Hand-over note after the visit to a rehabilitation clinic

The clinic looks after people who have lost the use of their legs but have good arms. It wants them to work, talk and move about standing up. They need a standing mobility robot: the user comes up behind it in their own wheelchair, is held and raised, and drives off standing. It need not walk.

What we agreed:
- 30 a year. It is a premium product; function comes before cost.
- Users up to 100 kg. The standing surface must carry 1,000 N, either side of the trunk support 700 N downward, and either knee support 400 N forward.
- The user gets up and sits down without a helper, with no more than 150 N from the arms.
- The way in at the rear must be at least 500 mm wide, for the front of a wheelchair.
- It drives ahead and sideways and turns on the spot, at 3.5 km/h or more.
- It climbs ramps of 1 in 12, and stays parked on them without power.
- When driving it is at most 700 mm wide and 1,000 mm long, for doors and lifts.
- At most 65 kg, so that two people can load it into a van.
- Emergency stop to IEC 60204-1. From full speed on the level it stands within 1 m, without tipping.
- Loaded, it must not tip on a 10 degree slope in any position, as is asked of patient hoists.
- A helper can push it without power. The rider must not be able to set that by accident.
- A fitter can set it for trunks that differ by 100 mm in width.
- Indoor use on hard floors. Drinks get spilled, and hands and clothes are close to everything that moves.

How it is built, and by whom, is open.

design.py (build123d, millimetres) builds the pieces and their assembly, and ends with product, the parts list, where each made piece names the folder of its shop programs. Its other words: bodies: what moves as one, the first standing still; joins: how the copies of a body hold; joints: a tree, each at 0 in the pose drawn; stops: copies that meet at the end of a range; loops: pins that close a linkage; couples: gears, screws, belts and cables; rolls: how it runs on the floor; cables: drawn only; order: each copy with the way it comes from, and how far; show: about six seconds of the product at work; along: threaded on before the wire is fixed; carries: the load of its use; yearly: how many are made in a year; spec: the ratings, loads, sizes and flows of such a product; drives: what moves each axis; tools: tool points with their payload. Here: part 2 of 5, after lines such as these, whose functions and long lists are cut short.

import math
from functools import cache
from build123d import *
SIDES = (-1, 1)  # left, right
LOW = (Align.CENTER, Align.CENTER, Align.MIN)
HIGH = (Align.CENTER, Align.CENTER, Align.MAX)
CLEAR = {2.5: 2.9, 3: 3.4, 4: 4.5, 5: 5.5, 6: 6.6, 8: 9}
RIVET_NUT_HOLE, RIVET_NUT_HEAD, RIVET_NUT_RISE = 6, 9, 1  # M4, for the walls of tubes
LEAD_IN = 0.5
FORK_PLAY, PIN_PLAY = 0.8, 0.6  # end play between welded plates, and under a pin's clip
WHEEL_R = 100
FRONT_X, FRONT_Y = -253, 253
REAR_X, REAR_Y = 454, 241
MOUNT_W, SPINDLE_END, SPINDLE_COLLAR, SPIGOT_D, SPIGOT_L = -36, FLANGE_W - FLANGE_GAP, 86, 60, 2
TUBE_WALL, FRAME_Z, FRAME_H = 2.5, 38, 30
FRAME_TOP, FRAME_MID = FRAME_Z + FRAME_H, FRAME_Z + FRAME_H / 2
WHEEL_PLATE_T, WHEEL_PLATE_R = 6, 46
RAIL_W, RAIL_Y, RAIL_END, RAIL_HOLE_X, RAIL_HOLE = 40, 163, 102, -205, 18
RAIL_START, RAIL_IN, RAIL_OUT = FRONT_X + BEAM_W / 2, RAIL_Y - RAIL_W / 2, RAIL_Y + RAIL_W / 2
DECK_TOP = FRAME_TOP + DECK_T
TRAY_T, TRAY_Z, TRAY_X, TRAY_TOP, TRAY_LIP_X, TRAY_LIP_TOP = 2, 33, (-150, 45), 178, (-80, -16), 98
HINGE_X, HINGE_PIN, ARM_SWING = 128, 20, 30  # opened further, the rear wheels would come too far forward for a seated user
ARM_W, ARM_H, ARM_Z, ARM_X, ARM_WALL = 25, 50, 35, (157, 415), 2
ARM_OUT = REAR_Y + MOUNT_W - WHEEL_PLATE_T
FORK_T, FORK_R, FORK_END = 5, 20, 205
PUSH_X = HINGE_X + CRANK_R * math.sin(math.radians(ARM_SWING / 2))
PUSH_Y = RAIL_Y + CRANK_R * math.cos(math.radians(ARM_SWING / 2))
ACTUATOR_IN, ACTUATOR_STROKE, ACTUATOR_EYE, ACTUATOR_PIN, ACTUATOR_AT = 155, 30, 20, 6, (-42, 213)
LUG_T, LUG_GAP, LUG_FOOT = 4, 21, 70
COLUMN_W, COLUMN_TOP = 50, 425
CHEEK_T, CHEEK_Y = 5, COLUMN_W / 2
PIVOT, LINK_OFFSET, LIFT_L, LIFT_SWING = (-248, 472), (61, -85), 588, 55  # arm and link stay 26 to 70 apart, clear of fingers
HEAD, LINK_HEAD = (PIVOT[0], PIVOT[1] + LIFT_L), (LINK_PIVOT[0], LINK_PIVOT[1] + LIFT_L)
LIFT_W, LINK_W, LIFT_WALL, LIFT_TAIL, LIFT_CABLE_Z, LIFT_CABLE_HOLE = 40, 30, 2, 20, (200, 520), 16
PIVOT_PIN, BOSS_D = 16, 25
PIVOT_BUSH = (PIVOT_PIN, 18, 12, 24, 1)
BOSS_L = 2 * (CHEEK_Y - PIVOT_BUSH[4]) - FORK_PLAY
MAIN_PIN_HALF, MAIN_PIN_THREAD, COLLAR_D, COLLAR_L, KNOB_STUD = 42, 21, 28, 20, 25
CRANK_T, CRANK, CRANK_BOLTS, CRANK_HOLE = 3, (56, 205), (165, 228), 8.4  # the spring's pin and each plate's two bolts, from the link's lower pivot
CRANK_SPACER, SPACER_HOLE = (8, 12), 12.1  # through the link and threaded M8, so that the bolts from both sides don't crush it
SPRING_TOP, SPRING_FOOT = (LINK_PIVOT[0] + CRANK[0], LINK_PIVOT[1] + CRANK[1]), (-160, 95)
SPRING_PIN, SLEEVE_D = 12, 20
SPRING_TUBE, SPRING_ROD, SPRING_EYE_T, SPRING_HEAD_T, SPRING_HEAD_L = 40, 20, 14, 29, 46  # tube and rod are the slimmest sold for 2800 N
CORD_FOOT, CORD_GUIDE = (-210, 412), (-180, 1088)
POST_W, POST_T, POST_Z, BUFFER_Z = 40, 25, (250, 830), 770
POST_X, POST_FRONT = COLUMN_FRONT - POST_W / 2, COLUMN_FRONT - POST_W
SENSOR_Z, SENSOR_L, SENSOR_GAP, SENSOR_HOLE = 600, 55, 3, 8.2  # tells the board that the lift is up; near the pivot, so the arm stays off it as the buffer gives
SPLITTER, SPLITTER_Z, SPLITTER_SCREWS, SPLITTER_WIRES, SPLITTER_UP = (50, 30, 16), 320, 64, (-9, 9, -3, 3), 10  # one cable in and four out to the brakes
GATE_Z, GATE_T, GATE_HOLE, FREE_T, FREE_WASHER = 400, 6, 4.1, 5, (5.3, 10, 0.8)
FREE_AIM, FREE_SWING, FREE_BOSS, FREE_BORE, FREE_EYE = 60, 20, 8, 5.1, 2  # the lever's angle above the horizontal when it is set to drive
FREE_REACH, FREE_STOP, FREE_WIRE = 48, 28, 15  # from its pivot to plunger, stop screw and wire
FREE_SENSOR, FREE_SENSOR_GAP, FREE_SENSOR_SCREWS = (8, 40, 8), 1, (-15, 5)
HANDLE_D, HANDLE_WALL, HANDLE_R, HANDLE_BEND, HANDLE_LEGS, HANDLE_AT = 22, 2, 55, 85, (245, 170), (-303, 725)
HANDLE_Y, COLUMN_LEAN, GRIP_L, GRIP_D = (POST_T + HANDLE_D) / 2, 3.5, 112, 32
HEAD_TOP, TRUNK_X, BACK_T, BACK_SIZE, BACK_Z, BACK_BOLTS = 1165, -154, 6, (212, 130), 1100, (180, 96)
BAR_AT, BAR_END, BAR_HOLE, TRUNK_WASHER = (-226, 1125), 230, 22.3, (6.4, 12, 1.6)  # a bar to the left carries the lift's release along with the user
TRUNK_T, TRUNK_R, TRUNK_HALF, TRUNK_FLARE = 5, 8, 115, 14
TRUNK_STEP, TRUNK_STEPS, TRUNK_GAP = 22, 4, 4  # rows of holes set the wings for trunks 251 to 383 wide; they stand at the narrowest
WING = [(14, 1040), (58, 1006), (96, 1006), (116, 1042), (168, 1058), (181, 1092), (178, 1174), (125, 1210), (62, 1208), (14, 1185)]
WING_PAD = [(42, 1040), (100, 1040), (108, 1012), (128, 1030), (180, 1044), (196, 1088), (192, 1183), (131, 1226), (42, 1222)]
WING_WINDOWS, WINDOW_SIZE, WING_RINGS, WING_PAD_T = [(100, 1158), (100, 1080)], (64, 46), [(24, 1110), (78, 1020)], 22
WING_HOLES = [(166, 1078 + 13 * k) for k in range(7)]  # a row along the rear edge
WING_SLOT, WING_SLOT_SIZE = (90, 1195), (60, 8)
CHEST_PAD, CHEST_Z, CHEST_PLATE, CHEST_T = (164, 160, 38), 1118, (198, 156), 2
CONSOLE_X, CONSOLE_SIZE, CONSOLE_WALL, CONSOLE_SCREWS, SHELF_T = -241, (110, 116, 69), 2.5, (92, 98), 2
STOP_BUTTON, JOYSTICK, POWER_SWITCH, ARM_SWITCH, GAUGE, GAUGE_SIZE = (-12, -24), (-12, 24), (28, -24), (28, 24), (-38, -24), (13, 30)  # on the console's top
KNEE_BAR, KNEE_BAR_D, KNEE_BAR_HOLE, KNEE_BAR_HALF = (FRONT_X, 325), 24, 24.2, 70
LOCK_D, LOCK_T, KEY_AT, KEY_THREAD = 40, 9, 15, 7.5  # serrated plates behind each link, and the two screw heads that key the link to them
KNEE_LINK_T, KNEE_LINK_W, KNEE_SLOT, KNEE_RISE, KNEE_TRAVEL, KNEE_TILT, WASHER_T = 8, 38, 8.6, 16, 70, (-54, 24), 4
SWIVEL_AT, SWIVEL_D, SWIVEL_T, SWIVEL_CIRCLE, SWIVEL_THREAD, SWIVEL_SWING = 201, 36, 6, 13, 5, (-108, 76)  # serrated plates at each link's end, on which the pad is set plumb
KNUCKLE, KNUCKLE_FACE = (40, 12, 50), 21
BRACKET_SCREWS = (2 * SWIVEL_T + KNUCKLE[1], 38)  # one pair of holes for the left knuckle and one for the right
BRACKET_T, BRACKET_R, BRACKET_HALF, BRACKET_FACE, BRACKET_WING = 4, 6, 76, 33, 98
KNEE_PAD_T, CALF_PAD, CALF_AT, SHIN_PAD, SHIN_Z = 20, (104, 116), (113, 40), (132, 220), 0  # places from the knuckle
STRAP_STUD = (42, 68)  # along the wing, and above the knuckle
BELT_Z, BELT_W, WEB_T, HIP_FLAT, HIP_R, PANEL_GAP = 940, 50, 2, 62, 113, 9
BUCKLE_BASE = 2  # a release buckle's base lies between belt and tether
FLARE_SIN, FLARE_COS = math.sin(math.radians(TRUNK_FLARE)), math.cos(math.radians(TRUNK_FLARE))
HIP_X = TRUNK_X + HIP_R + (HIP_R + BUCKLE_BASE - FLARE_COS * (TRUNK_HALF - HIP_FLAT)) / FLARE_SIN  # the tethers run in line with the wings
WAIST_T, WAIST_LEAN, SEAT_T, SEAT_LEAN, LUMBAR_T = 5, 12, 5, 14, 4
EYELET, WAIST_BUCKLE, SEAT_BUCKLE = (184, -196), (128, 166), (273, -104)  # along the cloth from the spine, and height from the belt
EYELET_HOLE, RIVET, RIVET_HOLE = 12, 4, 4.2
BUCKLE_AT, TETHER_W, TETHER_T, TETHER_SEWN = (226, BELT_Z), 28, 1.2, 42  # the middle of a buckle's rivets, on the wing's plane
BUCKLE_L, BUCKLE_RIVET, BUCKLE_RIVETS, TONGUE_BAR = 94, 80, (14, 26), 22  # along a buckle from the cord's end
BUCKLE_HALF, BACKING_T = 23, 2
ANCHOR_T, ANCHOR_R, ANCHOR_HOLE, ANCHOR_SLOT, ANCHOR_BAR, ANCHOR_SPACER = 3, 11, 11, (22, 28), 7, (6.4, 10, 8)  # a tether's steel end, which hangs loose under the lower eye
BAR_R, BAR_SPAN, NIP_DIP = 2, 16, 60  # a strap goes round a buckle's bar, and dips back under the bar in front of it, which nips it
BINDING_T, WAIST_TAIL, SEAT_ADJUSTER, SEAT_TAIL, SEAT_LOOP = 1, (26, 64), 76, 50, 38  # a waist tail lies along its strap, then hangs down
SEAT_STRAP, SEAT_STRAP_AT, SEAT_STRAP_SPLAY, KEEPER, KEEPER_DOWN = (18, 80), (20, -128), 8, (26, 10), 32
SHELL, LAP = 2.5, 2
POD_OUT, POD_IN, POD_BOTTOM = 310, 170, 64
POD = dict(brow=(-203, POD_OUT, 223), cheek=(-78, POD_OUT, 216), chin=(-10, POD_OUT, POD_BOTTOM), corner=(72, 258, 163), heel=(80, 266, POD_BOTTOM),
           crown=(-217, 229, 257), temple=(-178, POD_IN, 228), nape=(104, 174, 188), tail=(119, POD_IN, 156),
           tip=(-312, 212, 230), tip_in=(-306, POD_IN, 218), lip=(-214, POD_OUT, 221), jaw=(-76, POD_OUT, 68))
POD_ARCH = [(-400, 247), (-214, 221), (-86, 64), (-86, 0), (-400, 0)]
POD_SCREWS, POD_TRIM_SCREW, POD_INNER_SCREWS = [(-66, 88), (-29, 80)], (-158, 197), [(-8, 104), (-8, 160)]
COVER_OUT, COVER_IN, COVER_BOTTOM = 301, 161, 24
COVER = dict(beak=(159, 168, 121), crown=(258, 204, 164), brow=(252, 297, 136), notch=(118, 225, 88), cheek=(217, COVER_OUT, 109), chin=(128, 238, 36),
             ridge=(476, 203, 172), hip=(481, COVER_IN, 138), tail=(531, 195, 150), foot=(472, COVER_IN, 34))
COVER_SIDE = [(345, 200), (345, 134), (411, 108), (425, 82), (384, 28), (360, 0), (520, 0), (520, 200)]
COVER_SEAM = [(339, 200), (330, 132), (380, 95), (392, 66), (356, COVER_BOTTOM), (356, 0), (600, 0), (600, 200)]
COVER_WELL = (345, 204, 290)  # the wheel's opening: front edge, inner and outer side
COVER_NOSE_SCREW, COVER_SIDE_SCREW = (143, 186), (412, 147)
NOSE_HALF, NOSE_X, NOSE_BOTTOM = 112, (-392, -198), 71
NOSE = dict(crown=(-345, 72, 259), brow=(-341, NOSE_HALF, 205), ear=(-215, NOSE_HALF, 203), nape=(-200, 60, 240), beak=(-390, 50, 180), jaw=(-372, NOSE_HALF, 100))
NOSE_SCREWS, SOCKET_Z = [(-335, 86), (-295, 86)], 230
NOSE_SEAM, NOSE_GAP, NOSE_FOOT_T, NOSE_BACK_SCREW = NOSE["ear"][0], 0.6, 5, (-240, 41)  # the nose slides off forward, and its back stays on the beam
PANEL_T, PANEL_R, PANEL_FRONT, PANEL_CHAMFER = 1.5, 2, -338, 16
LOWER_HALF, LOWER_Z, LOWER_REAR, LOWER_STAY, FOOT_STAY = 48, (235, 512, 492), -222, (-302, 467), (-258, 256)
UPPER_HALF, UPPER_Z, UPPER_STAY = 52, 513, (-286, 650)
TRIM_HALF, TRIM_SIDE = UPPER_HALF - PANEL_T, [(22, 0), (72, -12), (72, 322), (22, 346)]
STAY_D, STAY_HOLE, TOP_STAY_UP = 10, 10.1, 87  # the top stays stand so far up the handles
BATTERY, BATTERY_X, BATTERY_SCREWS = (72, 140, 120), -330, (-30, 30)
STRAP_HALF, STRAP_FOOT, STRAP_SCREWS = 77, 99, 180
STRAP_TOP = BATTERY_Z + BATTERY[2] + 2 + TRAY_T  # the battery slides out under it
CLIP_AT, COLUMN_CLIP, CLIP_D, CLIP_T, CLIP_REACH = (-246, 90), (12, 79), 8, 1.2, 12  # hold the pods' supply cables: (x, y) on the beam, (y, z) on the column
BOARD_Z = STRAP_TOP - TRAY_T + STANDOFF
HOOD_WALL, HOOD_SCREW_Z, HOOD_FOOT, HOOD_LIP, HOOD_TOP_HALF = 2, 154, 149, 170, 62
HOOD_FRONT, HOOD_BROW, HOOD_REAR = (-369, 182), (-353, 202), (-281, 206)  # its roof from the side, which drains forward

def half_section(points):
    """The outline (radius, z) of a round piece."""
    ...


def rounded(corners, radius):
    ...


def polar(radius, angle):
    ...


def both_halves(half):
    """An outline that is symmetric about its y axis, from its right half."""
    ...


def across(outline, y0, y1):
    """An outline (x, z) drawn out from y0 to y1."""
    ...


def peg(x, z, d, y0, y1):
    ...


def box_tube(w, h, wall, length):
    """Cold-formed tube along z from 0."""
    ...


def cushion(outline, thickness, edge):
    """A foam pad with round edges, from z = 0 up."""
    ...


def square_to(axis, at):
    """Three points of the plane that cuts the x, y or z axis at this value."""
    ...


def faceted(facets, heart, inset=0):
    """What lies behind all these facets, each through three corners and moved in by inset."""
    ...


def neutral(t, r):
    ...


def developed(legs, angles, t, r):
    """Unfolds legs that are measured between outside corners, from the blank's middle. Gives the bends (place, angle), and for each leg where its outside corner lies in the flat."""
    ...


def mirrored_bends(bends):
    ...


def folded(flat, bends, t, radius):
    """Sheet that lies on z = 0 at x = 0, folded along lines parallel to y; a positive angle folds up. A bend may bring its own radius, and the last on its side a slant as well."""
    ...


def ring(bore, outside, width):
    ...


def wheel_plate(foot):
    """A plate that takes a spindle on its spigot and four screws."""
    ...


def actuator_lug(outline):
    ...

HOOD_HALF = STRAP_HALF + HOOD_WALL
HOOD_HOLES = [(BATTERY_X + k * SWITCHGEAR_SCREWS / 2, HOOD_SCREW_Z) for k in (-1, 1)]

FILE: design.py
def make_board_hood():
    """Sheds what falls down the column. It reaches over the strap's legs, and all cables come in from below, through a mouth behind the strap."""
    ridge = lambda a, b: ((a[0], 0, a[1]), (a[0], 1, a[1]), (b[0], 0, b[1]))
    facets = [square_to("x", HOOD_FRONT[0]), square_to("x", HOOD_REAR[0]), ridge(HOOD_FRONT, HOOD_BROW), ridge(HOOD_BROW, HOOD_REAR)]
    for s in SIDES:
        facets += [square_to("y", s * HOOD_HALF), ((0, s * HOOD_HALF, STRAP_TOP + 1), (1, s * HOOD_HALF, STRAP_TOP + 1), (0, s * HOOD_TOP_HALF, HOOD_REAR[1]))]
    heart, mouth = (BATTERY_X, 0, BOARD_Z), BATTERY_X + BATTERY[0] / 2
    with BuildPart() as hood:
        add(faceted(facets, heart))
        add(faceted(facets, heart, HOOD_WALL), mode=Mode.SUBTRACT)
        split(bisect_by=Plane.XY.offset(HOOD_FOOT))
        add(across([(-400, 0), (0, 0), (0, STRAP_TOP - TRAY_T), (-400, STRAP_TOP - TRAY_T)], -STRAP_HALF, STRAP_HALF), mode=Mode.SUBTRACT)  # passes the battery
        add(across([(mouth, 0), (mouth, HOOD_LIP), (0, HOOD_LIP), (0, 0)], -HOOD_HALF, HOOD_HALF), mode=Mode.SUBTRACT)
        add([peg(*p, CLEAR[4], -HOOD_HALF, HOOD_HALF) for p in HOOD_HOLES], mode=Mode.SUBTRACT)
    return hood.part


# ---------------------------------------------------------------- rear arms

def make_arm_tube():
    with BuildPart() as tube:
        add(box_tube(ARM_W, ARM_H, ARM_WALL, ARM_X[1] - ARM_X[0]))
    return tube.part


def make_fork_plate():
    inner, outer, end = ARM_OUT - ARM_W - RAIL_Y + 4, ARM_OUT - RAIL_Y - 4, FORK_END - HINGE_X
    with BuildPart() as plate:
        with BuildSketch():
            Circle(FORK_R)
            add(rounded([(8, -17), (end - 22, inner), (end, inner), (end, outer), (6, outer), (-14, 12)], 3))
            Circle(HINGE_PIN / 2, mode=Mode.SUBTRACT)
            with Locations((COVER_NOSE_SCREW[0] - HINGE_X, COVER_NOSE_SCREW[1] - RAIL_Y)):
                Circle(4 / 2, mode=Mode.SUBTRACT)
        extrude(amount=FORK_T)
    return plate.part


def make_rear_wheel_plate():
    ear = (COVER_SIDE_SCREW[0] - REAR_X, COVER_SIDE_SCREW[1] - WHEEL_R)
    low, high = ARM_Z + 5 - WHEEL_R, ARM_Z + ARM_H - 5 - WHEEL_R
    with BuildPart() as plate:
        extrude(wheel_plate(rounded([(-92, low), (-30, low), (20, -38), (0, 44), (ear[0] + 2, ear[1] + 8), (ear[0] - 9, ear[1] + 5), (-62, high), (-92, high)], 4)), WHEEL_PLATE_T)
        with Locations(ear):
            Hole(4 / 2)
    return plate.part


def make_arm_lug():
    face, start = ARM_OUT - PUSH_Y, ARM_X[0] - PUSH_X
    with BuildPart() as lug:
        add(actuator_lug([(0, -7), (start, face), (start + 36, face), (start + 36, face + 6), (2, 7.5), (-3, 0)]))
    return lug.part


# Pins: diameter, grip, head diameter and height, groove diameter and width, length past the groove
HINGE_PIN_SIZES = (HINGE_PIN - 0.04, ARM_H + 2 * FORK_T + PIN_PLAY, 26, 3, 19, 1.3, 2.5)  # DIN 471 20 x 1.2
PIVOT_PIN_SIZES = (PIVOT_PIN - 0.04, 2 * (CHEEK_Y + CHEEK_T) + PIN_PLAY, 22, 3, 15.2, 1.1, 2.5)  # DIN 471 16 x 1
UPPER_PIN_SIZES = (SPRING_PIN - 0.04, LINK_W + 2 * CRANK_T + PIN_PLAY, 16, 2.5, 9, 1.15, 2.5)  # DIN 6799 9
LOWER_PIN_SIZES = (SPRING_PIN - 0.04, 2 * (CHEEK_Y + CHEEK_T) + PIN_PLAY, 16, 2.5, 9, 1.15, 2.5)
ACTUATOR_PIN_SIZES = (ACTUATOR_PIN, LUG_GAP + 2 * LUG_T + PIN_PLAY, 10, 2, 5, 0.75, 2)  # DIN 6799 5


def headed_pin(d, grip, head, height, groove, width, tail):
    """The head bears on z = 0 and the shank points down."""
    end = -grip - width - tail
    return [(0, height), (head / 2 - LEAD_IN, height), (head / 2, height - LEAD_IN), (head / 2, 0), (d / 2, 0), (d / 2, -grip), (groove / 2, -grip),
            (groove / 2, -grip - width), (d / 2, -grip - width), (d / 2, end + LEAD_IN), (d / 2 - LEAD_IN, end), (0, end)]


def pin(sizes):
    with BuildPart() as part:
        revolve(half_section(headed_pin(*sizes)), Axis.Z)
    return part.part


def make_hinge_pin():
    return pin(HINGE_PIN_SIZES)


def make_pivot_pin():
    return pin(PIVOT_PIN_SIZES)


def make_upper_spring_pin():
    return pin(UPPER_PIN_SIZES)


def make_lower_spring_pin():
    return pin(LOWER_PIN_SIZES)


def make_actuator_pin():
    return pin(ACTUATOR_PIN_SIZES)


# ---------------------------------------------------------------- column and lift

COLUMN_HOLE = (-COLUMN_W / 2, COLUMN_CLIP[0], COLUMN_CLIP[1] + CLIP_REACH - FRAME_Z)


def make_column():
    """It runs down between the two beams."""
    bar = (KNEE_BAR[0] - FRONT_X, 0, KNEE_BAR[1] - FRAME_Z)
    with BuildPart() as column:
        add(box_tube(COLUMN_W, COLUMN_W, TUBE_WALL, COLUMN_TOP - FRAME_Z))
        with Locations(bar):
            Cylinder(KNEE_BAR_HOLE / 2, COLUMN_W, rotation=(90, 0, 0), mode=Mode.SUBTRACT)
        with Locations(COLUMN_HOLE):
            Cylinder(RIVET_NUT_HOLE / 2, 3 * TUBE_WALL, rotation=(0, 90, 0), mode=Mode.SUBTRACT)
    return column.part


def make_cheek():
    """One side of the lift's bearing, about the main pivot; the holes are reamed in line after welding."""
    with BuildPart() as cheek:
        with BuildSketch():
            add(rounded([(-24, -118), (66, -118), (84, -96), (72, -4), (10, 22), (-24, 22)], 12))
            with Locations((0, 0), LINK_OFFSET):
                Circle(PIVOT_PIN / 2, mode=Mode.SUBTRACT)
            with Locations((CORD_FOOT[0] - PIVOT[0], CORD_FOOT[1] - PIVOT[1])):
                Circle(CLEAR[6] / 2, mode=Mode.SUBTRACT)
        extrude(amount=CHEEK_T)
    return cheek.part


def make_spring_lug():
    front, foot = FRONT_X - SPRING_FOOT[0], FRAME_TOP + 10 - SPRING_FOOT[1]
    with BuildPart() as lug:
        with BuildSketch():
            add(rounded([(front, foot), (17, foot), (17, 17), (-22, 17), (-58, 63), (front, 63)], 8))
            Circle(SLEEVE_D / 2 + 0.1, mode=Mode.SUBTRACT)
        extrude(amount=CHEEK_T)
    return lug.part


FOOT_SLEEVE_L = CHEEK_Y + CHEEK_T - SPRING_EYE_T / 2 - FORK_PLAY / 2


def make_foot_sleeve():
    """One in each lug; the spring's eye stands between them."""
    with BuildPart() as sleeve:
        Cylinder(SLEEVE_D / 2, FOOT_SLEEVE_L)
        Hole(SPRING_PIN / 2)
    return sleeve.part


def lift_tube(width):
    """From the lower pivot up."""
    with BuildPart() as tube:
        with Locations((0, 0, -LIFT_TAIL)):
            add(box_tube(width, width, LIFT_WALL, LIFT_L + 2 * LIFT_TAIL))
        with Locations((0, 0, 0), (0, 0, LIFT_L)):
            Cylinder(BOSS_D / 2, width, rotation=(90, 0, 0), mode=Mode.SUBTRACT)
    return tube.part


def make_lift_arm():
    with BuildPart() as arm:
        add(lift_tube(LIFT_W))
        with Locations(*[(0, LIFT_W / 2, z) for z in LIFT_CABLE_Z]):  # ways for the console's cable
            Cylinder(LIFT_CABLE_HOLE / 2, 4 * LIFT_WALL, rotation=(90, 0, 0), mode=Mode.SUBTRACT)
    return arm.part


def make_lift_link():
    with BuildPart() as link:
        add(lift_tube(LINK_W))
        with Locations(*[(0, 0, z) for z in CRANK_BOLTS]):
            Cylinder(SPACER_HOLE / 2, LINK_W, rotation=(90, 0, 0), mode=Mode.SUBTRACT)
    return link.part


def make_pivot_boss():
    """The bore is H7 for two flanged bushes."""
    with BuildPart() as boss:
        Cylinder(BOSS_D / 2 - 0.05, BOSS_L)
        Hole(PIVOT_BUSH[1] / 2)
        chamfer(boss.edges().filter_by(GeomType.CIRCLE), LEAD_IN)
    return boss.part


def make_crank_plate():
    """One on each side of the link, about the link's lower pivot."""
    (x, z), (low, high), edge = CRANK, CRANK_BOLTS, LINK_W / 2
    with BuildPart() as crank:
        with BuildSketch():
            add(rounded([(-edge, low - edge), (edge, low - edge), (x + 16, z - 26), (x + 16, z + 12), (edge, high + edge), (-edge, high + edge)], 8))
            with Locations(*[(0, bolt) for bolt in CRANK_BOLTS]):
                Circle(CRANK_HOLE / 2, mode=Mode.SUBTRACT)
            with Locations(CRANK):
                Circle(SPRING_PIN / 2, mode=Mode.SUBTRACT)
        extrude(amount=CRANK_T)
    return crank.part


def make_main_pin():
    """Two hand knobs draw their collars against the cheeks and hold it."""
    with BuildPart() as part:
        Cylinder(PIVOT_PIN_SIZES[0] / 2, 2 * MAIN_PIN_HALF)
        chamfer(part.edges().filter_by(GeomType.CIRCLE), LEAD_IN)
        with Locations(Plane.XY.offset(MAIN_PIN_HALF), Plane.YX.offset(MAIN_PIN_HALF)):
            Cylinder(8 / 2, MAIN_PIN_THREAD, align=HIGH, mode=Mode.SUBTRACT)
    return part.part


COLLAR_BORE, COLLAR_DEPTH = PIVOT_PIN + 0.5, MAIN_PIN_HALF - CHEEK_Y - CHEEK_T + 1


def make_pin_collar():
    with BuildPart() as collar:
        Cylinder(COLLAR_D / 2, COLLAR_L, align=LOW)
        chamfer(collar.edges().filter_by(GeomType.CIRCLE), LEAD_IN)
        Cylinder(COLLAR_BORE / 2, COLLAR_DEPTH, align=LOW, mode=Mode.SUBTRACT)
        Hole(CLEAR[8] / 2)
    return collar.part


SPLITTER_HOLES = [(-POST_W / 2, 0, SPLITTER_Z + k * SPLITTER_SCREWS / 2 - POST_Z[0]) for k in (-1, 1)]


def make_handle_post():
    with BuildPart() as post:
        add(box_tube(POST_W, POST_T, LIFT_WALL, POST_Z[1] - POST_Z[0]))
        with Locations(*[(x - POST_X, 0, z - POST_Z[0]) for x, z in (LOWER_STAY, UPPER_STAY)]):
            Cylinder(STAY_HOLE / 2, POST_T, rotation=(90, 0, 0), mode=Mode.SUBTRACT)
        with Locations((0, 0, SENSOR_Z - POST_Z[0])):
            Cylinder(SENSOR_HOLE / 2, POST_W, rotation=(0, 90, 0), mode=Mode.SUBTRACT)
        with Locations(*SPLITTER_HOLES):
            Cylinder(RIVET_NUT_HOLE / 2, 3 * LIFT_WALL, rotation=(0, 90, 0), mode=Mode.SUBTRACT)
    return post.part


# On the gate, about the lever's pivot and seen from the front
GATE_HOLES, GATE_STOP = [polar(FREE_REACH, FREE_AIM + turn) for turn in (0, FREE_SWING)], polar(FREE_STOP, FREE_AIM + FREE_SWING / 2)
FREE_SENSOR_AT = (GATE_HOLES[0][0] + FREE_BOSS + FREE_SENSOR_GAP + FREE_SENSOR[0] / 2, GATE_HOLES[0][1] - (FREE_SENSOR[1] - FREE_SENSOR[0]) / 2)
FREE_WIRE_AT = polar(FREE_WIRE, -FREE_AIM - FREE_SWING / 2)  # on the lever, along its arm


def make_freewheel_gate():
    """Welded on the post. The plunger drops into one hole to drive and into the other to freewheel."""
    with BuildPart() as gate:
        with BuildSketch():
            add(rounded([(-8, -8), (28, -8), (43, 4), (43, 50), (0, 56), (-8, 14)], 5))
            Circle(4 / 2, mode=Mode.SUBTRACT)
            with Locations(*GATE_HOLES):
                Circle(GATE_HOLE / 2, mode=Mode.SUBTRACT)
            with Locations(GATE_STOP, *[(FREE_SENSOR_AT[0], FREE_SENSOR_AT[1] + y) for y in FREE_SENSOR_SCREWS]):
                Circle(3 / 2, mode=Mode.SUBTRACT)
        extrude(amount=GATE_T)
    return gate.part


def make_freewheel_lever():
    """Along x from its pivot. The ends of its slot stop on a screw's head, and the brakes' wire hooks into its short arm."""
    play = 0.4
    reach = FREE_SWING / 2 - math.degrees(play / 2 / FREE_STOP)
    with BuildPart() as lever:
        with BuildSketch():
            add(rounded([(-7, 6), (-7, -6), (1, -19), (10, -19), (FREE_STOP, -13), (FREE_REACH + 2, -5), (FREE_REACH + 2, 5), (FREE_STOP, 13)], 3))
            SlotArc(CenterArc((0, 0), FREE_STOP, -reach, 2 * reach, mode=Mode.PRIVATE), CAP_HEADS[3][0] + play, mode=Mode.SUBTRACT)
            Circle(FREE_BORE / 2, mode=Mode.SUBTRACT)
            with Locations(FREE_WIRE_AT):
                Circle(FREE_EYE / 2, mode=Mode.SUBTRACT)
            with Locations((FREE_REACH, 0)):
                Circle(FREE_BOSS)
                Circle(8 / 2, mode=Mode.SUBTRACT)
        extrude(amount=FREE_T)
    return lever.part


STAY_THREAD = 10


def cover_stay(half):
    with BuildPart() as stay:
        Cylinder(STAY_D / 2, 2 * (half - PANEL_T))
        with Locations(Plane.XY.offset(half - PANEL_T), Plane.YX.offset(half - PANEL_T)):
            Cylinder(4 / 2, STAY_THREAD, align=HIGH, mode=Mode.SUBTRACT)
    return stay.part


def make_lower_stay():
    return cover_stay(LOWER_HALF)


def make_upper_stay():
    return cover_stay(TRIM_HALF)


TOP_STAY_L, FOOT_STAY_L = TRIM_HALF - PANEL_T - HANDLE_Y - HANDLE_D / 2, LOWER_HALF - PANEL_T - COLUMN_W / 2


def short_stay(length):
    with BuildPart() as stay:
        Cylinder(STAY_D / 2, length)
        Hole(4 / 2)
    return stay.part


def make_top_stay():
    return short_stay(TOP_STAY_L)


def make_foot_stay():
    return short_stay(FOOT_STAY_L)


def make_handle():
    """Up along z, then over toward +x."""
    with BuildPart() as handle:
        with BuildLine(Plane.XZ) as path:
            leg = Line((0, 0), (0, HANDLE_LEGS[0]))
            bend = JernArc(leg @ 1, leg % 1, HANDLE_R, -HANDLE_BEND)
            PolarLine(bend @ 1, HANDLE_LEGS[1], direction=bend % 1)
        with BuildSketch():
            Circle(HANDLE_D / 2)
            Circle(HANDLE_D / 2 - HANDLE_WALL, mode=Mode.SUBTRACT)
        sweep(path=path.line)
    return handle.part


# ---------------------------------------------------------------- head, trunk support and console

def make_head_plate():
    """About the lift arm's upper pivot."""
    back, top = TRUNK_X - BACK_T - HEAD[0], HEAD_TOP - HEAD[1]
    with BuildPart() as plate:
        with BuildSketch():
            add(rounded([(-22, -16), (46, -105), (80, -105), (back, -28), (back, top), (-22, top)], 5))
            with Locations((BAR_AT[0] - HEAD[0], BAR_AT[1] - HEAD[1])):
                Circle(BAR_HOLE / 2, mode=Mode.SUBTRACT)
            with Locations((0, 0), LINK_OFFSET):
                Circle(PIVOT_PIN / 2, mode=Mode.SUBTRACT)
            with Locations((CORD_GUIDE[0] - HEAD[0], CORD_GUIDE[1] - HEAD[1])):
                Circle(CLEAR[6] / 2, mode=Mode.SUBTRACT)
        extrude(amount=CHEEK_T)
    return plate.part


def make_head_bar():
    """Welded through both head plates."""
    return ring(HANDLE_D - 2 * HANDLE_WALL, HANDLE_D, BAR_END + CHEEK_Y + CHEEK_T)


def make_head_back():
    """It backs the feet of both trunk frames."""
    with BuildPart() as back:
        with BuildSketch():
            RectangleRounded(*BACK_SIZE, 8)
            with GridLocations(*BACK_BOLTS, 2, 2):
                Circle(6 / 2, mode=Mode.SUBTRACT)
        extrude(amount=BACK_T)
    return back.part


SHELF_HOLE = (0, 44)


def make_console_shelf():
    with BuildPart() as shelf:
        with BuildSketch():
            RectangleRounded(*CONSOLE_SIZE[:2], 8)
            with GridLocations(*CONSOLE_SCREWS, 2, 2):
                Circle(4 / 2 - 0.1, mode=Mode.SUBTRACT)
            with Locations(SHELF_HOLE):
                Circle(LIFT_CABLE_HOLE / 2, mode=Mode.SUBTRACT)
        extrude(amount=SHELF_T)
    return shelf.part


JOYSTICK_HOLE, JOYSTICK_SCREWS = 30, 32


def make_console():
    length, width, height = CONSOLE_SIZE
    with BuildPart() as console:
        for inset, mode in ((0, Mode.ADD), (CONSOLE_WALL, Mode.SUBTRACT)):
            with BuildPart(mode=mode) as block:
                Box(length - 2 * inset, width - 2 * inset, height - inset, align=LOW)
                chamfer(block.edges().filter_by(Axis.Z) + block.edges().group_by(Axis.Z)[-1], 7 - 0.6 * inset)
        with GridLocations(*CONSOLE_SCREWS, 2, 2):
            Box(14, 14, 14, align=LOW)
            Cylinder(2.7 / 2, 12, align=LOW, mode=Mode.SUBTRACT)
        with BuildSketch(Plane.XY.offset(height)):
            with Locations(STOP_BUTTON):
                Circle(22.3 / 2)  # for a 22 mm stop button
            with Locations(JOYSTICK):
                Circle(JOYSTICK_HOLE / 2)
                with GridLocations(JOYSTICK_SCREWS, JOYSTICK_SCREWS, 2, 2):
                    Circle(CLEAR[3] / 2)
            with Locations(POWER_SWITCH, ARM_SWITCH):
                Rectangle(19.2, 12.9)
            with Locations(GAUGE):
                Rectangle(GAUGE_SIZE[0] + 0.2, GAUGE_SIZE[1] + 0.2)
        extrude(amount=-2 * CONSOLE_WALL, mode=Mode.SUBTRACT)
    return console.part


TRUNK_BENDS, TRUNK_CORNERS = developed([TRUNK_HALF - BACK_BOLTS[0] / 2], [90 - TRUNK_FLARE], TRUNK_T, TRUNK_R)


def trunk_frame_bends(side):
    return [(side * place, angle) for place, angle in TRUNK_BENDS]


def trunk_frame_flat(side):
    """A wing, and a foot with two rows of holes; from between the outermost two."""
    wing = lambda *points: [(side * (TRUNK_CORNERS[1] + u), z - BACK_Z) for u, z in points]
    foot = [(side * (TRUNK_GAP - BACK_BOLTS[0]) / 2, z - BACK_Z) for _, z in (WING[-1], WING[0])]
    with BuildSketch() as flat:
        add(rounded((foot + wing(*WING))[::side], 10))
        with Locations(*wing(*WING_WINDOWS)):
            RectangleRounded(*WINDOW_SIZE, 12, mode=Mode.SUBTRACT)
        with Locations(*wing(WING_SLOT)):
            SlotOverall(*WING_SLOT_SIZE, mode=Mode.SUBTRACT)
        with Locations(*wing(*WING_HOLES)):
            Circle(5 / 2, mode=Mode.SUBTRACT)
        with Locations(*wing(*WING_RINGS), *[(-side * n * TRUNK_STEP, k * BACK_BOLTS[1] / 2) for n in range(TRUNK_STEPS) for k in (-1, 1)]):
            Circle(CLEAR[6] / 2, mode=Mode.SUBTRACT)
    return flat.sketch


def trunk_frame(side):
    with BuildPart() as frame:
        add(folded(trunk_frame_flat(side), trunk_frame_bends(side), TRUNK_T, TRUNK_R))
    return frame.part


def make_left_trunk_frame():
    return trunk_frame(-1)


def make_right_trunk_frame():
    return trunk_frame(1)


def make_chest_plate():
    """Lies over both feet under the same four screws, and keeps the chest pad in the middle at every width."""
    with BuildPart() as plate:
        with BuildSketch():
            with Locations((0, CHEST_Z - BACK_Z)):
                RectangleRounded(*CHEST_PLATE, 8)
            with GridLocations(*BACK_BOLTS, 2, 2):
                Circle(CLEAR[6] / 2, mode=Mode.SUBTRACT)
        extrude(amount=CHEST_T)
    return plate.part


def make_wing_pad():
    with BuildSketch() as outline:
        add(rounded([(u, z - BACK_Z) for u, z in WING_PAD], 10))
        with Locations(*[(u, z - BACK_Z) for u, z in WING_WINDOWS]):
            RectangleRounded(WINDOW_SIZE[0] - 16, WINDOW_SIZE[1] - 16, 8, mode=Mode.SUBTRACT)
    with BuildPart() as pad:
        add(cushion(outline.sketch, WING_PAD_T, 7))
    return pad.part


def make_chest_pad():
    with BuildPart() as pad:
        add(cushion(rounded(both_halves([(CHEST_PAD[0] / 2, -CHEST_PAD[1] / 2), (CHEST_PAD[0] / 2, CHEST_PAD[1] / 2)]), 24), CHEST_PAD[2], 14))
    return pad.part


# ---------------------------------------------------------------- knee supports

KNEE_THREAD = 16


def make_knee_bar():
    """Welded into the column; a serrated plate is welded on each end."""
    with BuildPart() as bar:
        Cylinder(KNEE_BAR_D / 2, 2 * KNEE_BAR_HALF)
        chamfer(bar.edges().filter_by(GeomType.CIRCLE), LEAD_IN)
        with Locations(Plane.XY.offset(KNEE_BAR_HALF), Plane.YX.offset(KNEE_BAR_HALF)):
            Cylinder(8 / 2, KNEE_THREAD, align=HIGH, mode=Mode.SUBTRACT)
    return bar.part

def make_knee_link():
    """About the clamping lever; it slides on two keys, one on each side of the lever's stud. A serrated plate is welded on its end."""
    reach = KEY_AT - (KNEE_SLOT - CAP_HEADS[5][0]) / 2  # the slot's ends stop on the keys
    first, last = -reach, KNEE_TRAVEL + reach
    with BuildPart() as link:
        with BuildSketch():
            with Locations(Rotation(0, 0, KNEE_RISE)):
                SlotCenterPoint(((SWIVEL_AT - KEY_AT) / 2, 0), (-KEY_AT, 0), KNEE_LINK_W)
                SlotCenterPoint(((first + last) / 2, 0), (last, 0), KNEE_SLOT, mode=Mode.SUBTRACT)
                SlotCenterPoint((130, 0), (152, 0), KNEE_SLOT, mode=Mode.SUBTRACT)
                with Locations((SWIVEL_AT, 0)):
                    Circle(8 / 2, mode=Mode.SUBTRACT)
        extrude(amount=KNEE_LINK_T)
    return link.part


KNUCKLE_THREAD = 11
KNUCKLE_HOLES = [(0, 0, CLEAR[8])] + [(*polar(SWIVEL_CIRCLE, 45 + 90 * k), CLEAR[4]) for k in range(4)]  # for the swivel's screw, and for its turning plate


def make_knuckle():
    """About the swivel."""
    with BuildPart() as knuckle:
        with Locations((KNUCKLE_FACE, 0, 0)):
            Box(*KNUCKLE, align=(Align.MAX, Align.CENTER, Align.CENTER))
        add([peg(*hole, -KNUCKLE[1], KNUCKLE[1]) for hole in KNUCKLE_HOLES], mode=Mode.SUBTRACT)
        with Locations(*[(KNUCKLE_FACE, 0, k * BRACKET_SCREWS[1] / 2) for k in (-1, 1)]):
            Cylinder(5 / 2, KNUCKLE_THREAD, rotation=(0, -90, 0), align=LOW, mode=Mode.SUBTRACT)
    return knuckle.part


BRACKET_SLOPE = BRACKET_HALF - BRACKET_FACE
BRACKET_BENDS, BRACKET_CORNERS = developed([BRACKET_FACE, BRACKET_SLOPE * math.sqrt(2)], [45, 45], BRACKET_T, BRACKET_R)


def knee_bracket_flat():
    """A face, two slopes that end in a pierced point, and two wings with a window; heights are from the knuckle."""
    slope, wing = BRACKET_CORNERS[1:]
    lower = [(slope + 8, -36), (slope + 34, -92), (wing - 8, -24), (wing + 12, -24), (wing + 24, 2), (wing + BRACKET_WING, 2)]
    upper = [(wing + BRACKET_WING, 66), (wing + BRACKET_WING - 18, 78), (wing + 26, 78), (wing + 12, 58), (slope + 8, 58)]
    with BuildSketch() as flat:
        add(rounded(both_halves(lower + upper[:-1]), 4))
        with Locations(*[(s * (wing + 54), 36) for s in SIDES]):
            RectangleRounded(48, 32, 8, mode=Mode.SUBTRACT)
        for s in SIDES:
            add(rounded([(s * (slope + x), y) for x, y in ((20, -22), (33, -62), (43, -22))], 3), mode=Mode.SUBTRACT)
        with Locations(*[(s * (wing + STRAP_STUD[0]), STRAP_STUD[1]) for s in SIDES]):
            Circle(4 / 2, mode=Mode.SUBTRACT)
        with GridLocations(*BRACKET_SCREWS, 2, 2):
            Circle(CLEAR[5] / 2, mode=Mode.SUBTRACT)
    return flat.sketch


def make_knee_bracket():
    with BuildPart() as bracket:
        add(folded(knee_bracket_flat(), mirrored_bends(BRACKET_BENDS), BRACKET_T, BRACKET_R))
    return bracket.part


def make_calf_pad():
    w, h = CALF_PAD[0] / 2, CALF_PAD[1] / 2
    with BuildPart() as pad:
        add(cushion(rounded([(-w, -h + 8), (w - 20, -h), (w, -h + 26), (w, h - 26), (w - 20, h), (-w, h - 8)], 14), KNEE_PAD_T, 8))
    return pad.part


def trough(depth):
    """All that lies behind the bracket's face and slopes, moved back by depth, as seen from above."""
    corner = BRACKET_FACE - (BRACKET_T + depth) * math.tan(math.radians(22.5))
    z = BRACKET_T + depth
    with BuildPart() as room:
        with BuildSketch(Plane.XZ) as section:
            Polygon(*both_halves([(corner, z), (corner + 200, z + 200)]), align=None)
            fillet(section.vertices().group_by(Axis.Y)[0], 34 - depth)
        extrude(amount=200, both=True)
    return room.part


def make_shin_pad():
    """Lies in the bracket's face and slopes, in the bracket's own frame."""
    w, h = SHIN_PAD[0] / 2, SHIN_PAD[1] / 2
    with BuildPart() as pad:
        with BuildSketch():
            RectangleRounded(2 * w, 2 * h, 20)
        extrude(amount=100)
        add(trough(0), mode=Mode.INTERSECT)
        add(trough(KNEE_PAD_T - 2), mode=Mode.SUBTRACT)
        upright = lambda f: abs(f.normal_at().Z) < 0.01
        sides = {e for f in pad.faces() if upright(f) for e in f.edges()}
        fillet([e for f in pad.faces() if not upright(f) for e in f.edges() if e in sides], 6)
        with Locations((0, -SHIN_Z, BRACKET_T)):  # room for the screws' heads
            with GridLocations(*BRACKET_SCREWS, 2, 2):
                Cone(6, 5.5, 3.5, align=LOW, mode=Mode.SUBTRACT)
    return pad.part


# ---------------------------------------------------------------- harness, as worn

HIP_TURN = 90 + TRUNK_FLARE


def hip_roll(outer, t, turn=HIP_TURN):
    """Bends, thickness and inner radius of a layer of the harness whose outside has this radius."""
    r = outer - t
    return mirrored_bends([(HIP_FLAT + math.radians(turn) * (r + t / 2) / 2, turn)]), t, r


WAIST_R, SEAT_R = HIP_R - WEB_T, HIP_R - WEB_T
BELT_ROLL, WAIST_ROLL, SEAT_ROLL = hip_roll(HIP_R, WEB_T), hip_roll(WAIST_R, WAIST_T), hip_roll(SEAT_R, SEAT_T)
PLY = TETHER_T + 0.1  # of webbing that lies on webbing
LUMBAR_OUT = 2 * PLY + LUMBAR_T  # it lies over the waist strap's sewn ends
LUMBAR_ROLL, BRACE_ROLL = hip_roll(WAIST_R + LUMBAR_OUT, LUMBAR_T, 16), hip_roll(SEAT_R + WEB_T, WEB_T, 72)
BINDING_ROLL = hip_roll(WAIST_R + BINDING_T, BINDING_T, 95)
HIP_SIDE = HIP_FLAT + math.radians(HIP_TURN) * (HIP_R - WEB_T / 2)  # along the belt to where its sides run straight


def cloth(lower, upper):
    """A blank that is symmetric about the spine, from smooth lower and upper edges."""
    with BuildSketch() as flat:
        with BuildLine():
            for edge in (lower, upper):
                Spline(*[(-x, y) for x, y in edge[:0:-1]], *edge)
            for s in SIDES:
                Line((s * lower[-1][0], lower[-1][1]), (s * upper[-1][0], upper[-1][1]))
        make_face()
    return flat.sketch


TETHER_L = math.dist(WING_RINGS[1], BUCKLE_AT)
TETHER_DROP = math.degrees(math.atan2(WING_RINGS[1][1] - BUCKLE_AT[1], BUCKLE_AT[0] - WING_RINGS[1][0]))


def belt_flat():
    buckle = HIP_SIDE + (HIP_X - HIP_R - (HIP_R + BUCKLE_BASE) * FLARE_SIN - TRUNK_X) / FLARE_COS - BUCKLE_AT[0]
    with BuildSketch() as flat:
        Rectangle(2 * (HIP_SIDE + 70), BELT_W)
        with Locations(*[Location((s * buckle, 0), s * TETHER_DROP) for s in SIDES]):
            with GridLocations(*BUCKLE_RIVETS, 2, 2):
                Circle(RIVET_HOLE / 2, mode=Mode.SUBTRACT)
    return flat.sketch


def waist_panel_flat():
    return cloth([(0, -8), (100, -2), (200, 14), (300, 30)], [(0, 216), (100, 208), (200, 168), (260, 118), (300, 84)])


def seat_panel_flat():
    return cloth([(0, -186), (90, -204), (190, -226), (270, -204), (335, -130)], [(0, 8), (100, 0), (200, -20), (270, -36), (335, -46)])


def lumbar_pad_flat():
    return cloth([(0, 34), (50, 35), (96, 38)], [(0, 218), (50, 216), (96, 210)])


def seat_brace_flat():
    """Webbing from the spine down to the two eyelets."""
    x, z = EYELET
    return cloth([(0, -72), (x / 2 - 20, -112), (x - 20, z - 16), (x + 24, z - 24)], [(0, -32), (x / 2 - 20, -62), (x - 20, z + 38), (x + 24, z + 4)])


def waist_binding_flat():
    """Tape over the seam that runs along the belt and rises to the waist strap."""
    return cloth([(0, 22), (100, 26), (170, 34), (215, 52), (250, 70)], [(0, 27), (100, 31), (170, 39.5), (215, 58), (250, 76)])


def seat_binding_flat():
    """Tape over the seam that runs along the belt and drops past the buckles."""
    return cloth([(0, -26), (100, -30), (165, -46), (210, -100), (250, -170)], [(0, -21), (100, -25), (165, -39), (210, -90), (250, -160)])


def on_hip(along, height, roll):
    """The place on the outside of a layer's right or left roll, or on the straight side beyond it; z points out of the cloth."""
    _, t, r = roll
    rolled = min(abs(along) - HIP_FLAT, math.radians(HIP_TURN) * (r + t / 2))
    turn, beyond = math.copysign(math.degrees(rolled / (r + t / 2)), along), math.copysign(abs(along) - HIP_FLAT - rolled, along)
    return Location((math.copysign(HIP_FLAT, along), height, r + t)) * Rotation(0, 180 - turn, 0) * Location((-beyond, 0, r + t))


def overlying(place, roll, upper):
    """The same place on the layer above, which rolls on a larger radius."""
    return HIP_FLAT + (place[0] - HIP_FLAT) * (upper[2] + upper[1] / 2) / (roll[2] + roll[1] / 2), place[1]


SEAT_HOLES, BRACE_HOLES = [(*EYELET, EYELET_HOLE)], [(*overlying(EYELET, SEAT_ROLL, BRACE_ROLL), EYELET_HOLE)]


def harness_layer(flat, roll, holes=()):
    with BuildPart() as layer:
        add(folded(flat, *roll))
        for along, height, d in holes:
            with Locations(*[on_hip(s * along, height, roll) for s in SIDES]):
                Cylinder(d / 2, 20, mode=Mode.SUBTRACT)
    return layer.part


def make_belt():
    return harness_layer(belt_flat(), BELT_ROLL)


def make_waist_panel():
    return harness_layer(waist_panel_flat(), WAIST_ROLL)


def make_lumbar_pad():
    return harness_layer(lumbar_pad_flat(), LUMBAR_ROLL)


def make_seat_panel():
    return harness_layer(seat_panel_flat(), SEAT_ROLL, SEAT_HOLES)


def make_seat_brace():
    return harness_layer(seat_brace_flat(), BRACE_ROLL, BRACE_HOLES)


def make_waist_binding():
    return harness_layer(waist_binding_flat(), BINDING_ROLL)


def make_seat_binding():
    return harness_layer(seat_binding_flat(), BINDING_ROLL)


def webbing(size):
    with BuildPart() as strip:
        with BuildSketch():
            RectangleRounded(*size, 4)
        extrude(amount=WEB_T)
    return strip.part


def make_seat_strap():
    """Two run down the middle of the seat."""
    return webbing(SEAT_STRAP)


def make_strap_keeper():
    """A patch over a seat strap's end."""
    return webbing(KEEPER)


def make_tether_anchor():
    """About the eye bolt; the tether's loop lies round the bar, whose edges are tumbled."""
    (start, end), half = ANCHOR_SLOT, TETHER_W / 2 + 6
    with BuildPart() as anchor:
        with BuildSketch():
            Circle(ANCHOR_R)
            add(rounded([(0, -ANCHOR_R), (start - 4, -half), (end + ANCHOR_BAR, -half), (end + ANCHOR_BAR, half), (start - 4, half), (0, ANCHOR_R)], 4))
            Circle(ANCHOR_HOLE / 2, mode=Mode.SUBTRACT)
            with Locations(((start + end) / 2, 0)):
                RectangleRounded(end - start, TETHER_W + 2, 1, mode=Mode.SUBTRACT)
        extrude(amount=ANCHOR_T)
    return anchor.part


def make_backing_plate():
    """Inside the belt: the rivets squeeze the webbing between it and the buckle."""
    with BuildPart() as plate:
        with BuildSketch():
            RectangleRounded(2 * (BUCKLE_L - BUCKLE_RIVET), 2 * BUCKLE_HALF, 6)
            with GridLocations(*BUCKLE_RIVETS, 2, 2):
                Circle(RIVET_HOLE / 2, mode=Mode.SUBTRACT)
        extrude(amount=BACKING_T)
    return plate.part


# Straps of 28 mm webbing, as legs: each is a straight length, then a bend's angle and radius
def unrolled(legs, way):
    """The bends of these legs in the flat, and where the last one ends."""
    bends, reach = [], 0
    for straight, angle, r, *slant in legs:
        allowance = math.radians(abs(angle)) * (r + neutral(TETHER_T, r) * TETHER_T)
        bends.append((way * (reach + straight + allowance / 2), angle, r, *slant))
        reach += straight + allowance
    return bends, reach


def strap_flat(start, end):
    with BuildSketch() as flat:
        with Locations((start, 0)):
            Rectangle(end - start, TETHER_W, align=(Align.MIN, Align.CENTER))
    return flat.sketch


LOOP_R, BAR_Z, BAR_LEAD = ANCHOR_T / 2, TETHER_T + BAR_R, 1
NIP_COS, NIP_SIN = polar(1, NIP_DIP)
NIP_SLOPE = (BAR_R * (1 + NIP_COS) - (LOOP_R + TETHER_T) * (1 - NIP_COS) - 0.1) / NIP_SIN
NIP_REACH = (BAR_R + LOOP_R + TETHER_T) * NIP_SIN + NIP_SLOPE * NIP_COS  # from the bar to where the two plies meet


def round_bar(straight, way=1, less=0):
    """Round a buckle's bar, and back under the one in front of it."""
    return [(straight, way * (180 + NIP_DIP), BAR_R), (NIP_SLOPE, -way * (NIP_DIP - less), LOOP_R)]


def slope(rise, angle):
    """The straight between two opposite bends that set a strap off by rise."""
    cos, sin = polar(1, angle)
    return (rise - (2 * LOOP_R + TETHER_T) * (1 - cos)) / sin


# A tether, from the middle of its free length
ANCHOR_Z, TETHER_MIDDLE, LOOP_DIP = (ANCHOR_SPACER[2] - ANCHOR_T) / 2, 60, 30
TETHER_TAIL = (8, 46, 36, 14)  # under the nip, over the sewn loop, folded back, and the end stop
LOOP_BENDS, LOOP_END = unrolled([(TETHER_MIDDLE - ANCHOR_SLOT[1], 180, LOOP_R), (ANCHOR_BAR + 1, LOOP_DIP, LOOP_R), (slope(ANCHOR_T - 0.1, LOOP_DIP), -LOOP_DIP, LOOP_R)], -1)
TAIL_BENDS, TAIL_END = unrolled(round_bar(TETHER_L - BUCKLE_RIVET + TONGUE_BAR - TETHER_MIDDLE) +
                                [(TETHER_TAIL[0], -LOOP_DIP, LOOP_R), (slope(PLY, LOOP_DIP), LOOP_DIP, LOOP_R), (TETHER_TAIL[1], -180, LOOP_R), (TETHER_TAIL[2], 180, LOOP_R)], 1)
TETHER_ROLL = LOOP_BENDS + TAIL_BENDS, TETHER_T, LOOP_R


def tether_flat():
    return strap_flat(-LOOP_END - TETHER_SEWN, TAIL_END + TETHER_TAIL[3])


def make_tether():
    """One end is looped through its anchor and box-stitched. The other is threaded through the buckle's tongue and set once for the user, from 20 shorter to 80 longer;
    it is folded over and stitched into a stop that can't pass the nip."""
    return harness_layer(tether_flat(), TETHER_ROLL)


# The waist buckles lie on the roll of the panel, and each strap leaves it a little short of its bar
BAR_TURNS = [math.degrees((WAIST_BUCKLE[0] - HIP_FLAT) / (WAIST_R - WAIST_T / 2) + k * (BAR_SPAN / 2 + 2 * BAR_LEAD) / (WAIST_R + BAR_Z)) for k in (-1, 1)]
BAND_BENDS, BAND_END = unrolled([(HIP_FLAT, BAR_TURNS[0], WAIST_R), *round_bar(2 * BAR_LEAD, -1, 2), (PLY, -20, WAIST_R + PLY)], 1)
WAIST_STRAP_ROLL = BAND_BENDS + [(-place, *bend) for place, *bend in BAND_BENDS], TETHER_T, LOOP_R


def waist_strap_flat():
    return strap_flat(-BAND_END - PLY, BAND_END + PLY)


def make_waist_strap():
    """Runs through behind the lumbar pad; each end is looped round a buckle's rear bar and box-stitched."""
    return harness_layer(waist_strap_flat(), WAIST_STRAP_ROLL)


def waist_adjuster_roll(hand):
    (hip,), _ = unrolled([(BAR_LEAD, BAR_TURNS[1] - HIP_TURN, WAIST_R)], -1)
    return [hip[:2], *unrolled(round_bar(BAR_LEAD) + [(WAIST_TAIL[0], -180, LOOP_R, hand * 45)], 1)[0]], TETHER_T, WAIST_R


def waist_adjuster_flat(hand):
    """From its buckle; toward -x it drops with the panel's edge."""
    end, half = waist_adjuster_roll(hand)[0][-1][0] + WAIST_TAIL[1], TETHER_W / 2
    edges = [[(x, hand * y) for x, y in edge] for edge in ([(-16, half), (-64, -4), (-146, -68)], [(-16, -half), (-64, -36), (-146, -103)])]
    with BuildSketch() as flat:
        with BuildLine():
            for edge in edges:
                Spline(*edge, tangents=((-1, 0), (-1, -0.9 * hand)))
            Polyline(edges[0][0], (end, hand * half), (end, -hand * half), edges[1][0])
            Line(edges[0][-1], edges[1][-1])
        make_face()
    return flat.sketch


def waist_adjuster(hand):
    """Only its front end is sewn to the panel: pulled through the buckle by its tail, it gathers the panel round the waist."""
    return harness_layer(waist_adjuster_flat(hand), waist_adjuster_roll(hand))


def make_left_waist_adjuster():
    return waist_adjuster(1)


def make_right_waist_adjuster():
    return waist_adjuster(-1)


SEAT_BENDS, SEAT_END = unrolled(round_bar(BAR_LEAD), 1)
SEAT_STRAP_ROLL = SEAT_BENDS, TETHER_T, LOOP_R


def seat_adjuster_flat():
    return strap_flat(-SEAT_ADJUSTER, SEAT_END + SEAT_TAIL)


def make_seat_adjuster():
    """Only its lower end is sewn to the panel: pulled through the buckle by its tail, it draws the seat up under the thigh."""
    return harness_layer(seat_adjuster_flat(), SEAT_STRAP_ROLL)


def buckle_loop_flat():
    return strap_flat(BAR_LEAD - SEAT_LOOP, SEAT_END + SEAT_LOOP - NIP_REACH)


def make_buckle_loop():
    """Holds a seat buckle under the belt; both plies are stitched to the panel."""
    return harness_layer(buckle_loop_flat(), SEAT_STRAP_ROLL)


# ---------------------------------------------------------------- covers

@cache
def pod_layer(outer, inner):
    """The right pod's skin between two depths, with its openings."""
    p = POD
    facets = [square_to("y", POD_OUT), square_to("y", POD_IN), (p["cheek"], p["chin"], p["corner"]), (p["brow"], p["cheek"], p["crown"]),
              (p["cheek"], p["corner"], p["nape"]), (p["crown"], p["temple"], p["nape"]), (p["corner"], p["heel"], p["tail"]), (p["corner"], p["nape"], p["tail"]),
              (p["tip"], p["lip"], p["crown"]), (p["tip"], p["tip_in"], p["crown"]), (p["tip"], p["tip_in"], (p["tip"][0], p["tip"][1], 0))]
    heart = (-50, 240, 150)
    with BuildPart() as layer:
        add(faceted(facets, heart, outer))
        add(faceted(facets, heart, inner), mode=Mode.SUBTRACT)
        split(bisect_by=Plane.XY.offset(POD_BOTTOM))
        add(across(POD_ARCH, FRONT_Y + MOUNT_W - 1, 400), mode=Mode.SUBTRACT)
        add(across([(-400, 0), (200, 0), (200, DECK_TOP + 1), (-400, DECK_TOP + 1)], 100, FRONT_Y + MOUNT_W), mode=Mode.SUBTRACT)  # over the frame
        add(across([(70, 0), (70, POD_BOTTOM), (84, 104), (124, 134), (200, 134), (200, 0)], 100, 262), mode=Mode.SUBTRACT)  # where the arm swings
    return layer.part


def pod_trim_zone(more):
    """What of the pod is trim, grown by more."""
    with BuildPart() as zone:
        add(faceted([(POD["brow"], POD["jaw"], POD["crown"])], (-300, 240, 100), -more))
        add(across([(-250 + more, -400), (400, -400), (400, 205 - more), (-250 + more, 205 - more)], -300, 190), mode=Mode.SUBTRACT)
    return zone.part


@cache
def make_right_pod():
    with BuildPart() as pod:
        add(pod_layer(0, SHELL))
        add(pod_trim_zone(0), mode=Mode.SUBTRACT)
        add([peg(*p, 14, POD_IN + 1, RAIL_OUT) for p in POD_INNER_SCREWS])
        add([peg(*p, CLEAR[4], POD_IN - 1, RAIL_OUT) for p in POD_INNER_SCREWS] + [peg(*p, CLEAR[4], POD_OUT - 10, POD_OUT) for p in POD_SCREWS], mode=Mode.SUBTRACT)
        add(peg(*POD_TRIM_SCREW, 3.8, POD_OUT - 10, POD_OUT), mode=Mode.SUBTRACT)
    return pod.part


@cache
def make_right_pod_trim():
    with BuildPart() as lap:  # reaches under the pod
        add(pod_layer(SHELL, SHELL + LAP))
        add(pod_trim_zone(26), mode=Mode.INTERSECT)
        split(bisect_by=Plane.XY.offset(TRAY_LIP_TOP + 10))
    with BuildPart() as trim:
        add(pod_layer(0, SHELL))
        add(pod_trim_zone(0), mode=Mode.INTERSECT)
        add(lap.part)
        add(peg(*POD_TRIM_SCREW, 9, POD_OUT - 13, POD_OUT - SHELL - 1))
        add(peg(*POD_TRIM_SCREW, 2.7, POD_OUT - 14, POD_OUT), mode=Mode.SUBTRACT)
    return trim.part


@cache
def cover_skin(inset):
    c = COVER
    facets = [(c["beak"], c["crown"], c["brow"]), (c["crown"], c["ridge"], c["brow"]), square_to("y", COVER_OUT), (c["notch"], c["cheek"], c["chin"]),
              (c["beak"], c["crown"], c["hip"]), square_to("y", COVER_IN), (c["ridge"], c["hip"], c["tail"]), (c["hip"], c["tail"], c["foot"])]
    return faceted(facets, (300, 230, 90), inset)


@cache
def cover_layer(outer, inner):
    """The right arm cover's skin between two depths, with its openings."""
    front, well_in, well_out = COVER_WELL
    with BuildPart() as layer:
        add(cover_skin(outer))
        add(cover_skin(inner), mode=Mode.SUBTRACT)
        split(bisect_by=Plane.XY.offset(COVER_BOTTOM))
        add(across([(front, 0), (800, 0), (800, 300), (front, 300)], well_in, well_out), mode=Mode.SUBTRACT)
        add(across([(x if x < 500 else 800, z) for x, z in COVER_SIDE], well_out, 400), mode=Mode.SUBTRACT)
        add(across([(0, 0), (0, 113), (162, 113), (449, 28), (474, 32), (518, 58), (533, 150), (533, 300), (800, 300), (800, 0)], 100, 168), mode=Mode.SUBTRACT)  # the inner wall's lower edge
        add(across([(470, 0), (470, 31), (474, 32), (518, 58), (533, 150), (533, 300), (800, 300), (800, 0)], 167, well_in + 1), mode=Mode.SUBTRACT)
        with BuildSketch():  # the beak and the notch beside the hinge
            Polygon((-300, 0), (160, 0), (160, 168), (123, 176), (146, 218), (122, 226), (122, 400), (-300, 400), align=None)
        extrude(amount=300, mode=Mode.SUBTRACT)
        add(across([(0, 0), (140, 0), (140, 78), (122, 86), (0, 86)], 220, 400), mode=Mode.SUBTRACT)  # passes the actuator
    return layer.part


def cover_trim_zone(more):
    """What of the arm cover is trim, grown by more."""
    with BuildPart() as zone:
        add(across([(x - more, z) for x, z in COVER_SEAM], 198 - more / 2, 400))
        add(across([(459 - more, 200), (432 - more, 0), (600, 0), (600, 200)], 100, 199))  # ahead of the rear facet, so that the lap slides out
    return zone.part


COVER_NOSE_SEAT, COVER_SIDE_SEAT = ARM_Z + ARM_H + FORK_T + 12, ARM_OUT - 16


@cache
def make_right_arm_cover():
    with BuildPart() as bosses:
        with Locations((*COVER_NOSE_SCREW, ARM_Z + ARM_H + FORK_T)):
            Cylinder(6, 40, align=LOW)
        add(peg(*COVER_SIDE_SCREW, 13, COVER_IN, ARM_OUT))
        add(cover_skin(1), mode=Mode.INTERSECT)
    with BuildPart() as cover:
        add(cover_layer(0, SHELL))
        add(cover_trim_zone(0), mode=Mode.SUBTRACT)
        add(bosses.part)
        with Locations((*COVER_NOSE_SCREW, COVER_NOSE_SEAT)):
            Cylinder(CLEAR[4] / 2, 40, mode=Mode.SUBTRACT)
            Cylinder(4.1, 40, align=LOW, mode=Mode.SUBTRACT)
        add([peg(*COVER_SIDE_SCREW, CLEAR[4], COVER_IN, ARM_OUT), peg(*COVER_SIDE_SCREW, 8.2, COVER_IN, COVER_SIDE_SEAT)], mode=Mode.SUBTRACT)
    return cover.part


@cache
def make_right_arm_trim():
    with BuildPart() as lap:  # reaches under the cover
        add(cover_layer(SHELL, SHELL + LAP))
        add(cover_trim_zone(10), mode=Mode.INTERSECT)
    with BuildPart() as trim:
        add(cover_layer(0, SHELL))
        add(cover_trim_zone(0), mode=Mode.INTERSECT)
        add(lap.part)
    return trim.part


def other_side(part):
    with BuildPart() as left:
        add(mirror(part, Plane.XZ, mode=Mode.PRIVATE))
    return left.part


def make_left_pod():
    return other_side(make_right_pod())


def make_left_pod_trim():
    return other_side(make_right_pod_trim())


def make_left_arm_cover():
    return other_side(make_right_arm_cover())


def make_left_arm_trim():
    return other_side(make_right_arm_trim())


NOSE_SLOT = LOWER_HALF + 1.5
NOSE_SLOPE = Vector(NOSE["crown"][0] - NOSE["beak"][0], 0, NOSE["crown"][2] - NOSE["beak"][2])
SOCKET_FACE = Plane(Vector(NOSE["beak"][0], 0, NOSE["beak"][2]) + NOSE_SLOPE * (SOCKET_Z - NOSE["beak"][2]) / NOSE_SLOPE.Z, x_dir=(0, 1, 0), z_dir=(-NOSE_SLOPE.Z, 0, NOSE_SLOPE.X))


@cache
def nose_shell():
    facets = [square_to("x", x) for x in NOSE_X]
    for s in SIDES:
        n = {name: (x, s * y, z) for name, (x, y, z) in NOSE.items()}
        facets += [square_to("y", s * NOSE_HALF), (n["crown"], n["brow"], n["ear"]), (n["ear"], (*n["ear"][:2], 0), n["nape"]), (n["crown"], n["brow"], n["beak"]), (n["brow"], n["jaw"], n["beak"])]
    facets += [(n["crown"], (n["crown"][0], 0, n["crown"][2]), n[other]) for other in ("nape", "beak")]
    heart = (-290, 0, 150)
    with BuildPart() as shell:
        add(faceted(facets, heart))
        add(faceted(facets, heart, SHELL), mode=Mode.SUBTRACT)
        split(bisect_by=Plane.XY.offset(NOSE_BOTTOM))
        with BuildSketch():  # the column stands in this slot
            half = [(PANEL_FRONT - 1.5, NOSE_SLOT - PANEL_CHAMFER - 1), (PANEL_FRONT + PANEL_CHAMFER - 0.5, NOSE_SLOT), (0, NOSE_SLOT)]
            Polygon(*half, *[(x, -y) for x, y in half[::-1]], align=None)
        extrude(amount=300, mode=Mode.SUBTRACT)
    return shell.part


def make_nose():
    """Four screws free it; behind it lie battery, fuse, contactor and board."""
    with BuildPart() as nose:
        add(nose_shell())
        split(bisect_by=Plane.YZ.offset(NOSE_SEAM - SHELL - NOSE_GAP), keep=Keep.BOTTOM)
        add([peg(*p, CLEAR[4], -NOSE_HALF, NOSE_HALF) for p in NOSE_SCREWS], mode=Mode.SUBTRACT)
        with Locations(SOCKET_FACE):  # for a GX16 charging socket, well behind the bumper and above the battery
            Cylinder(8.1, 4 * SHELL, mode=Mode.SUBTRACT)
    return nose.part
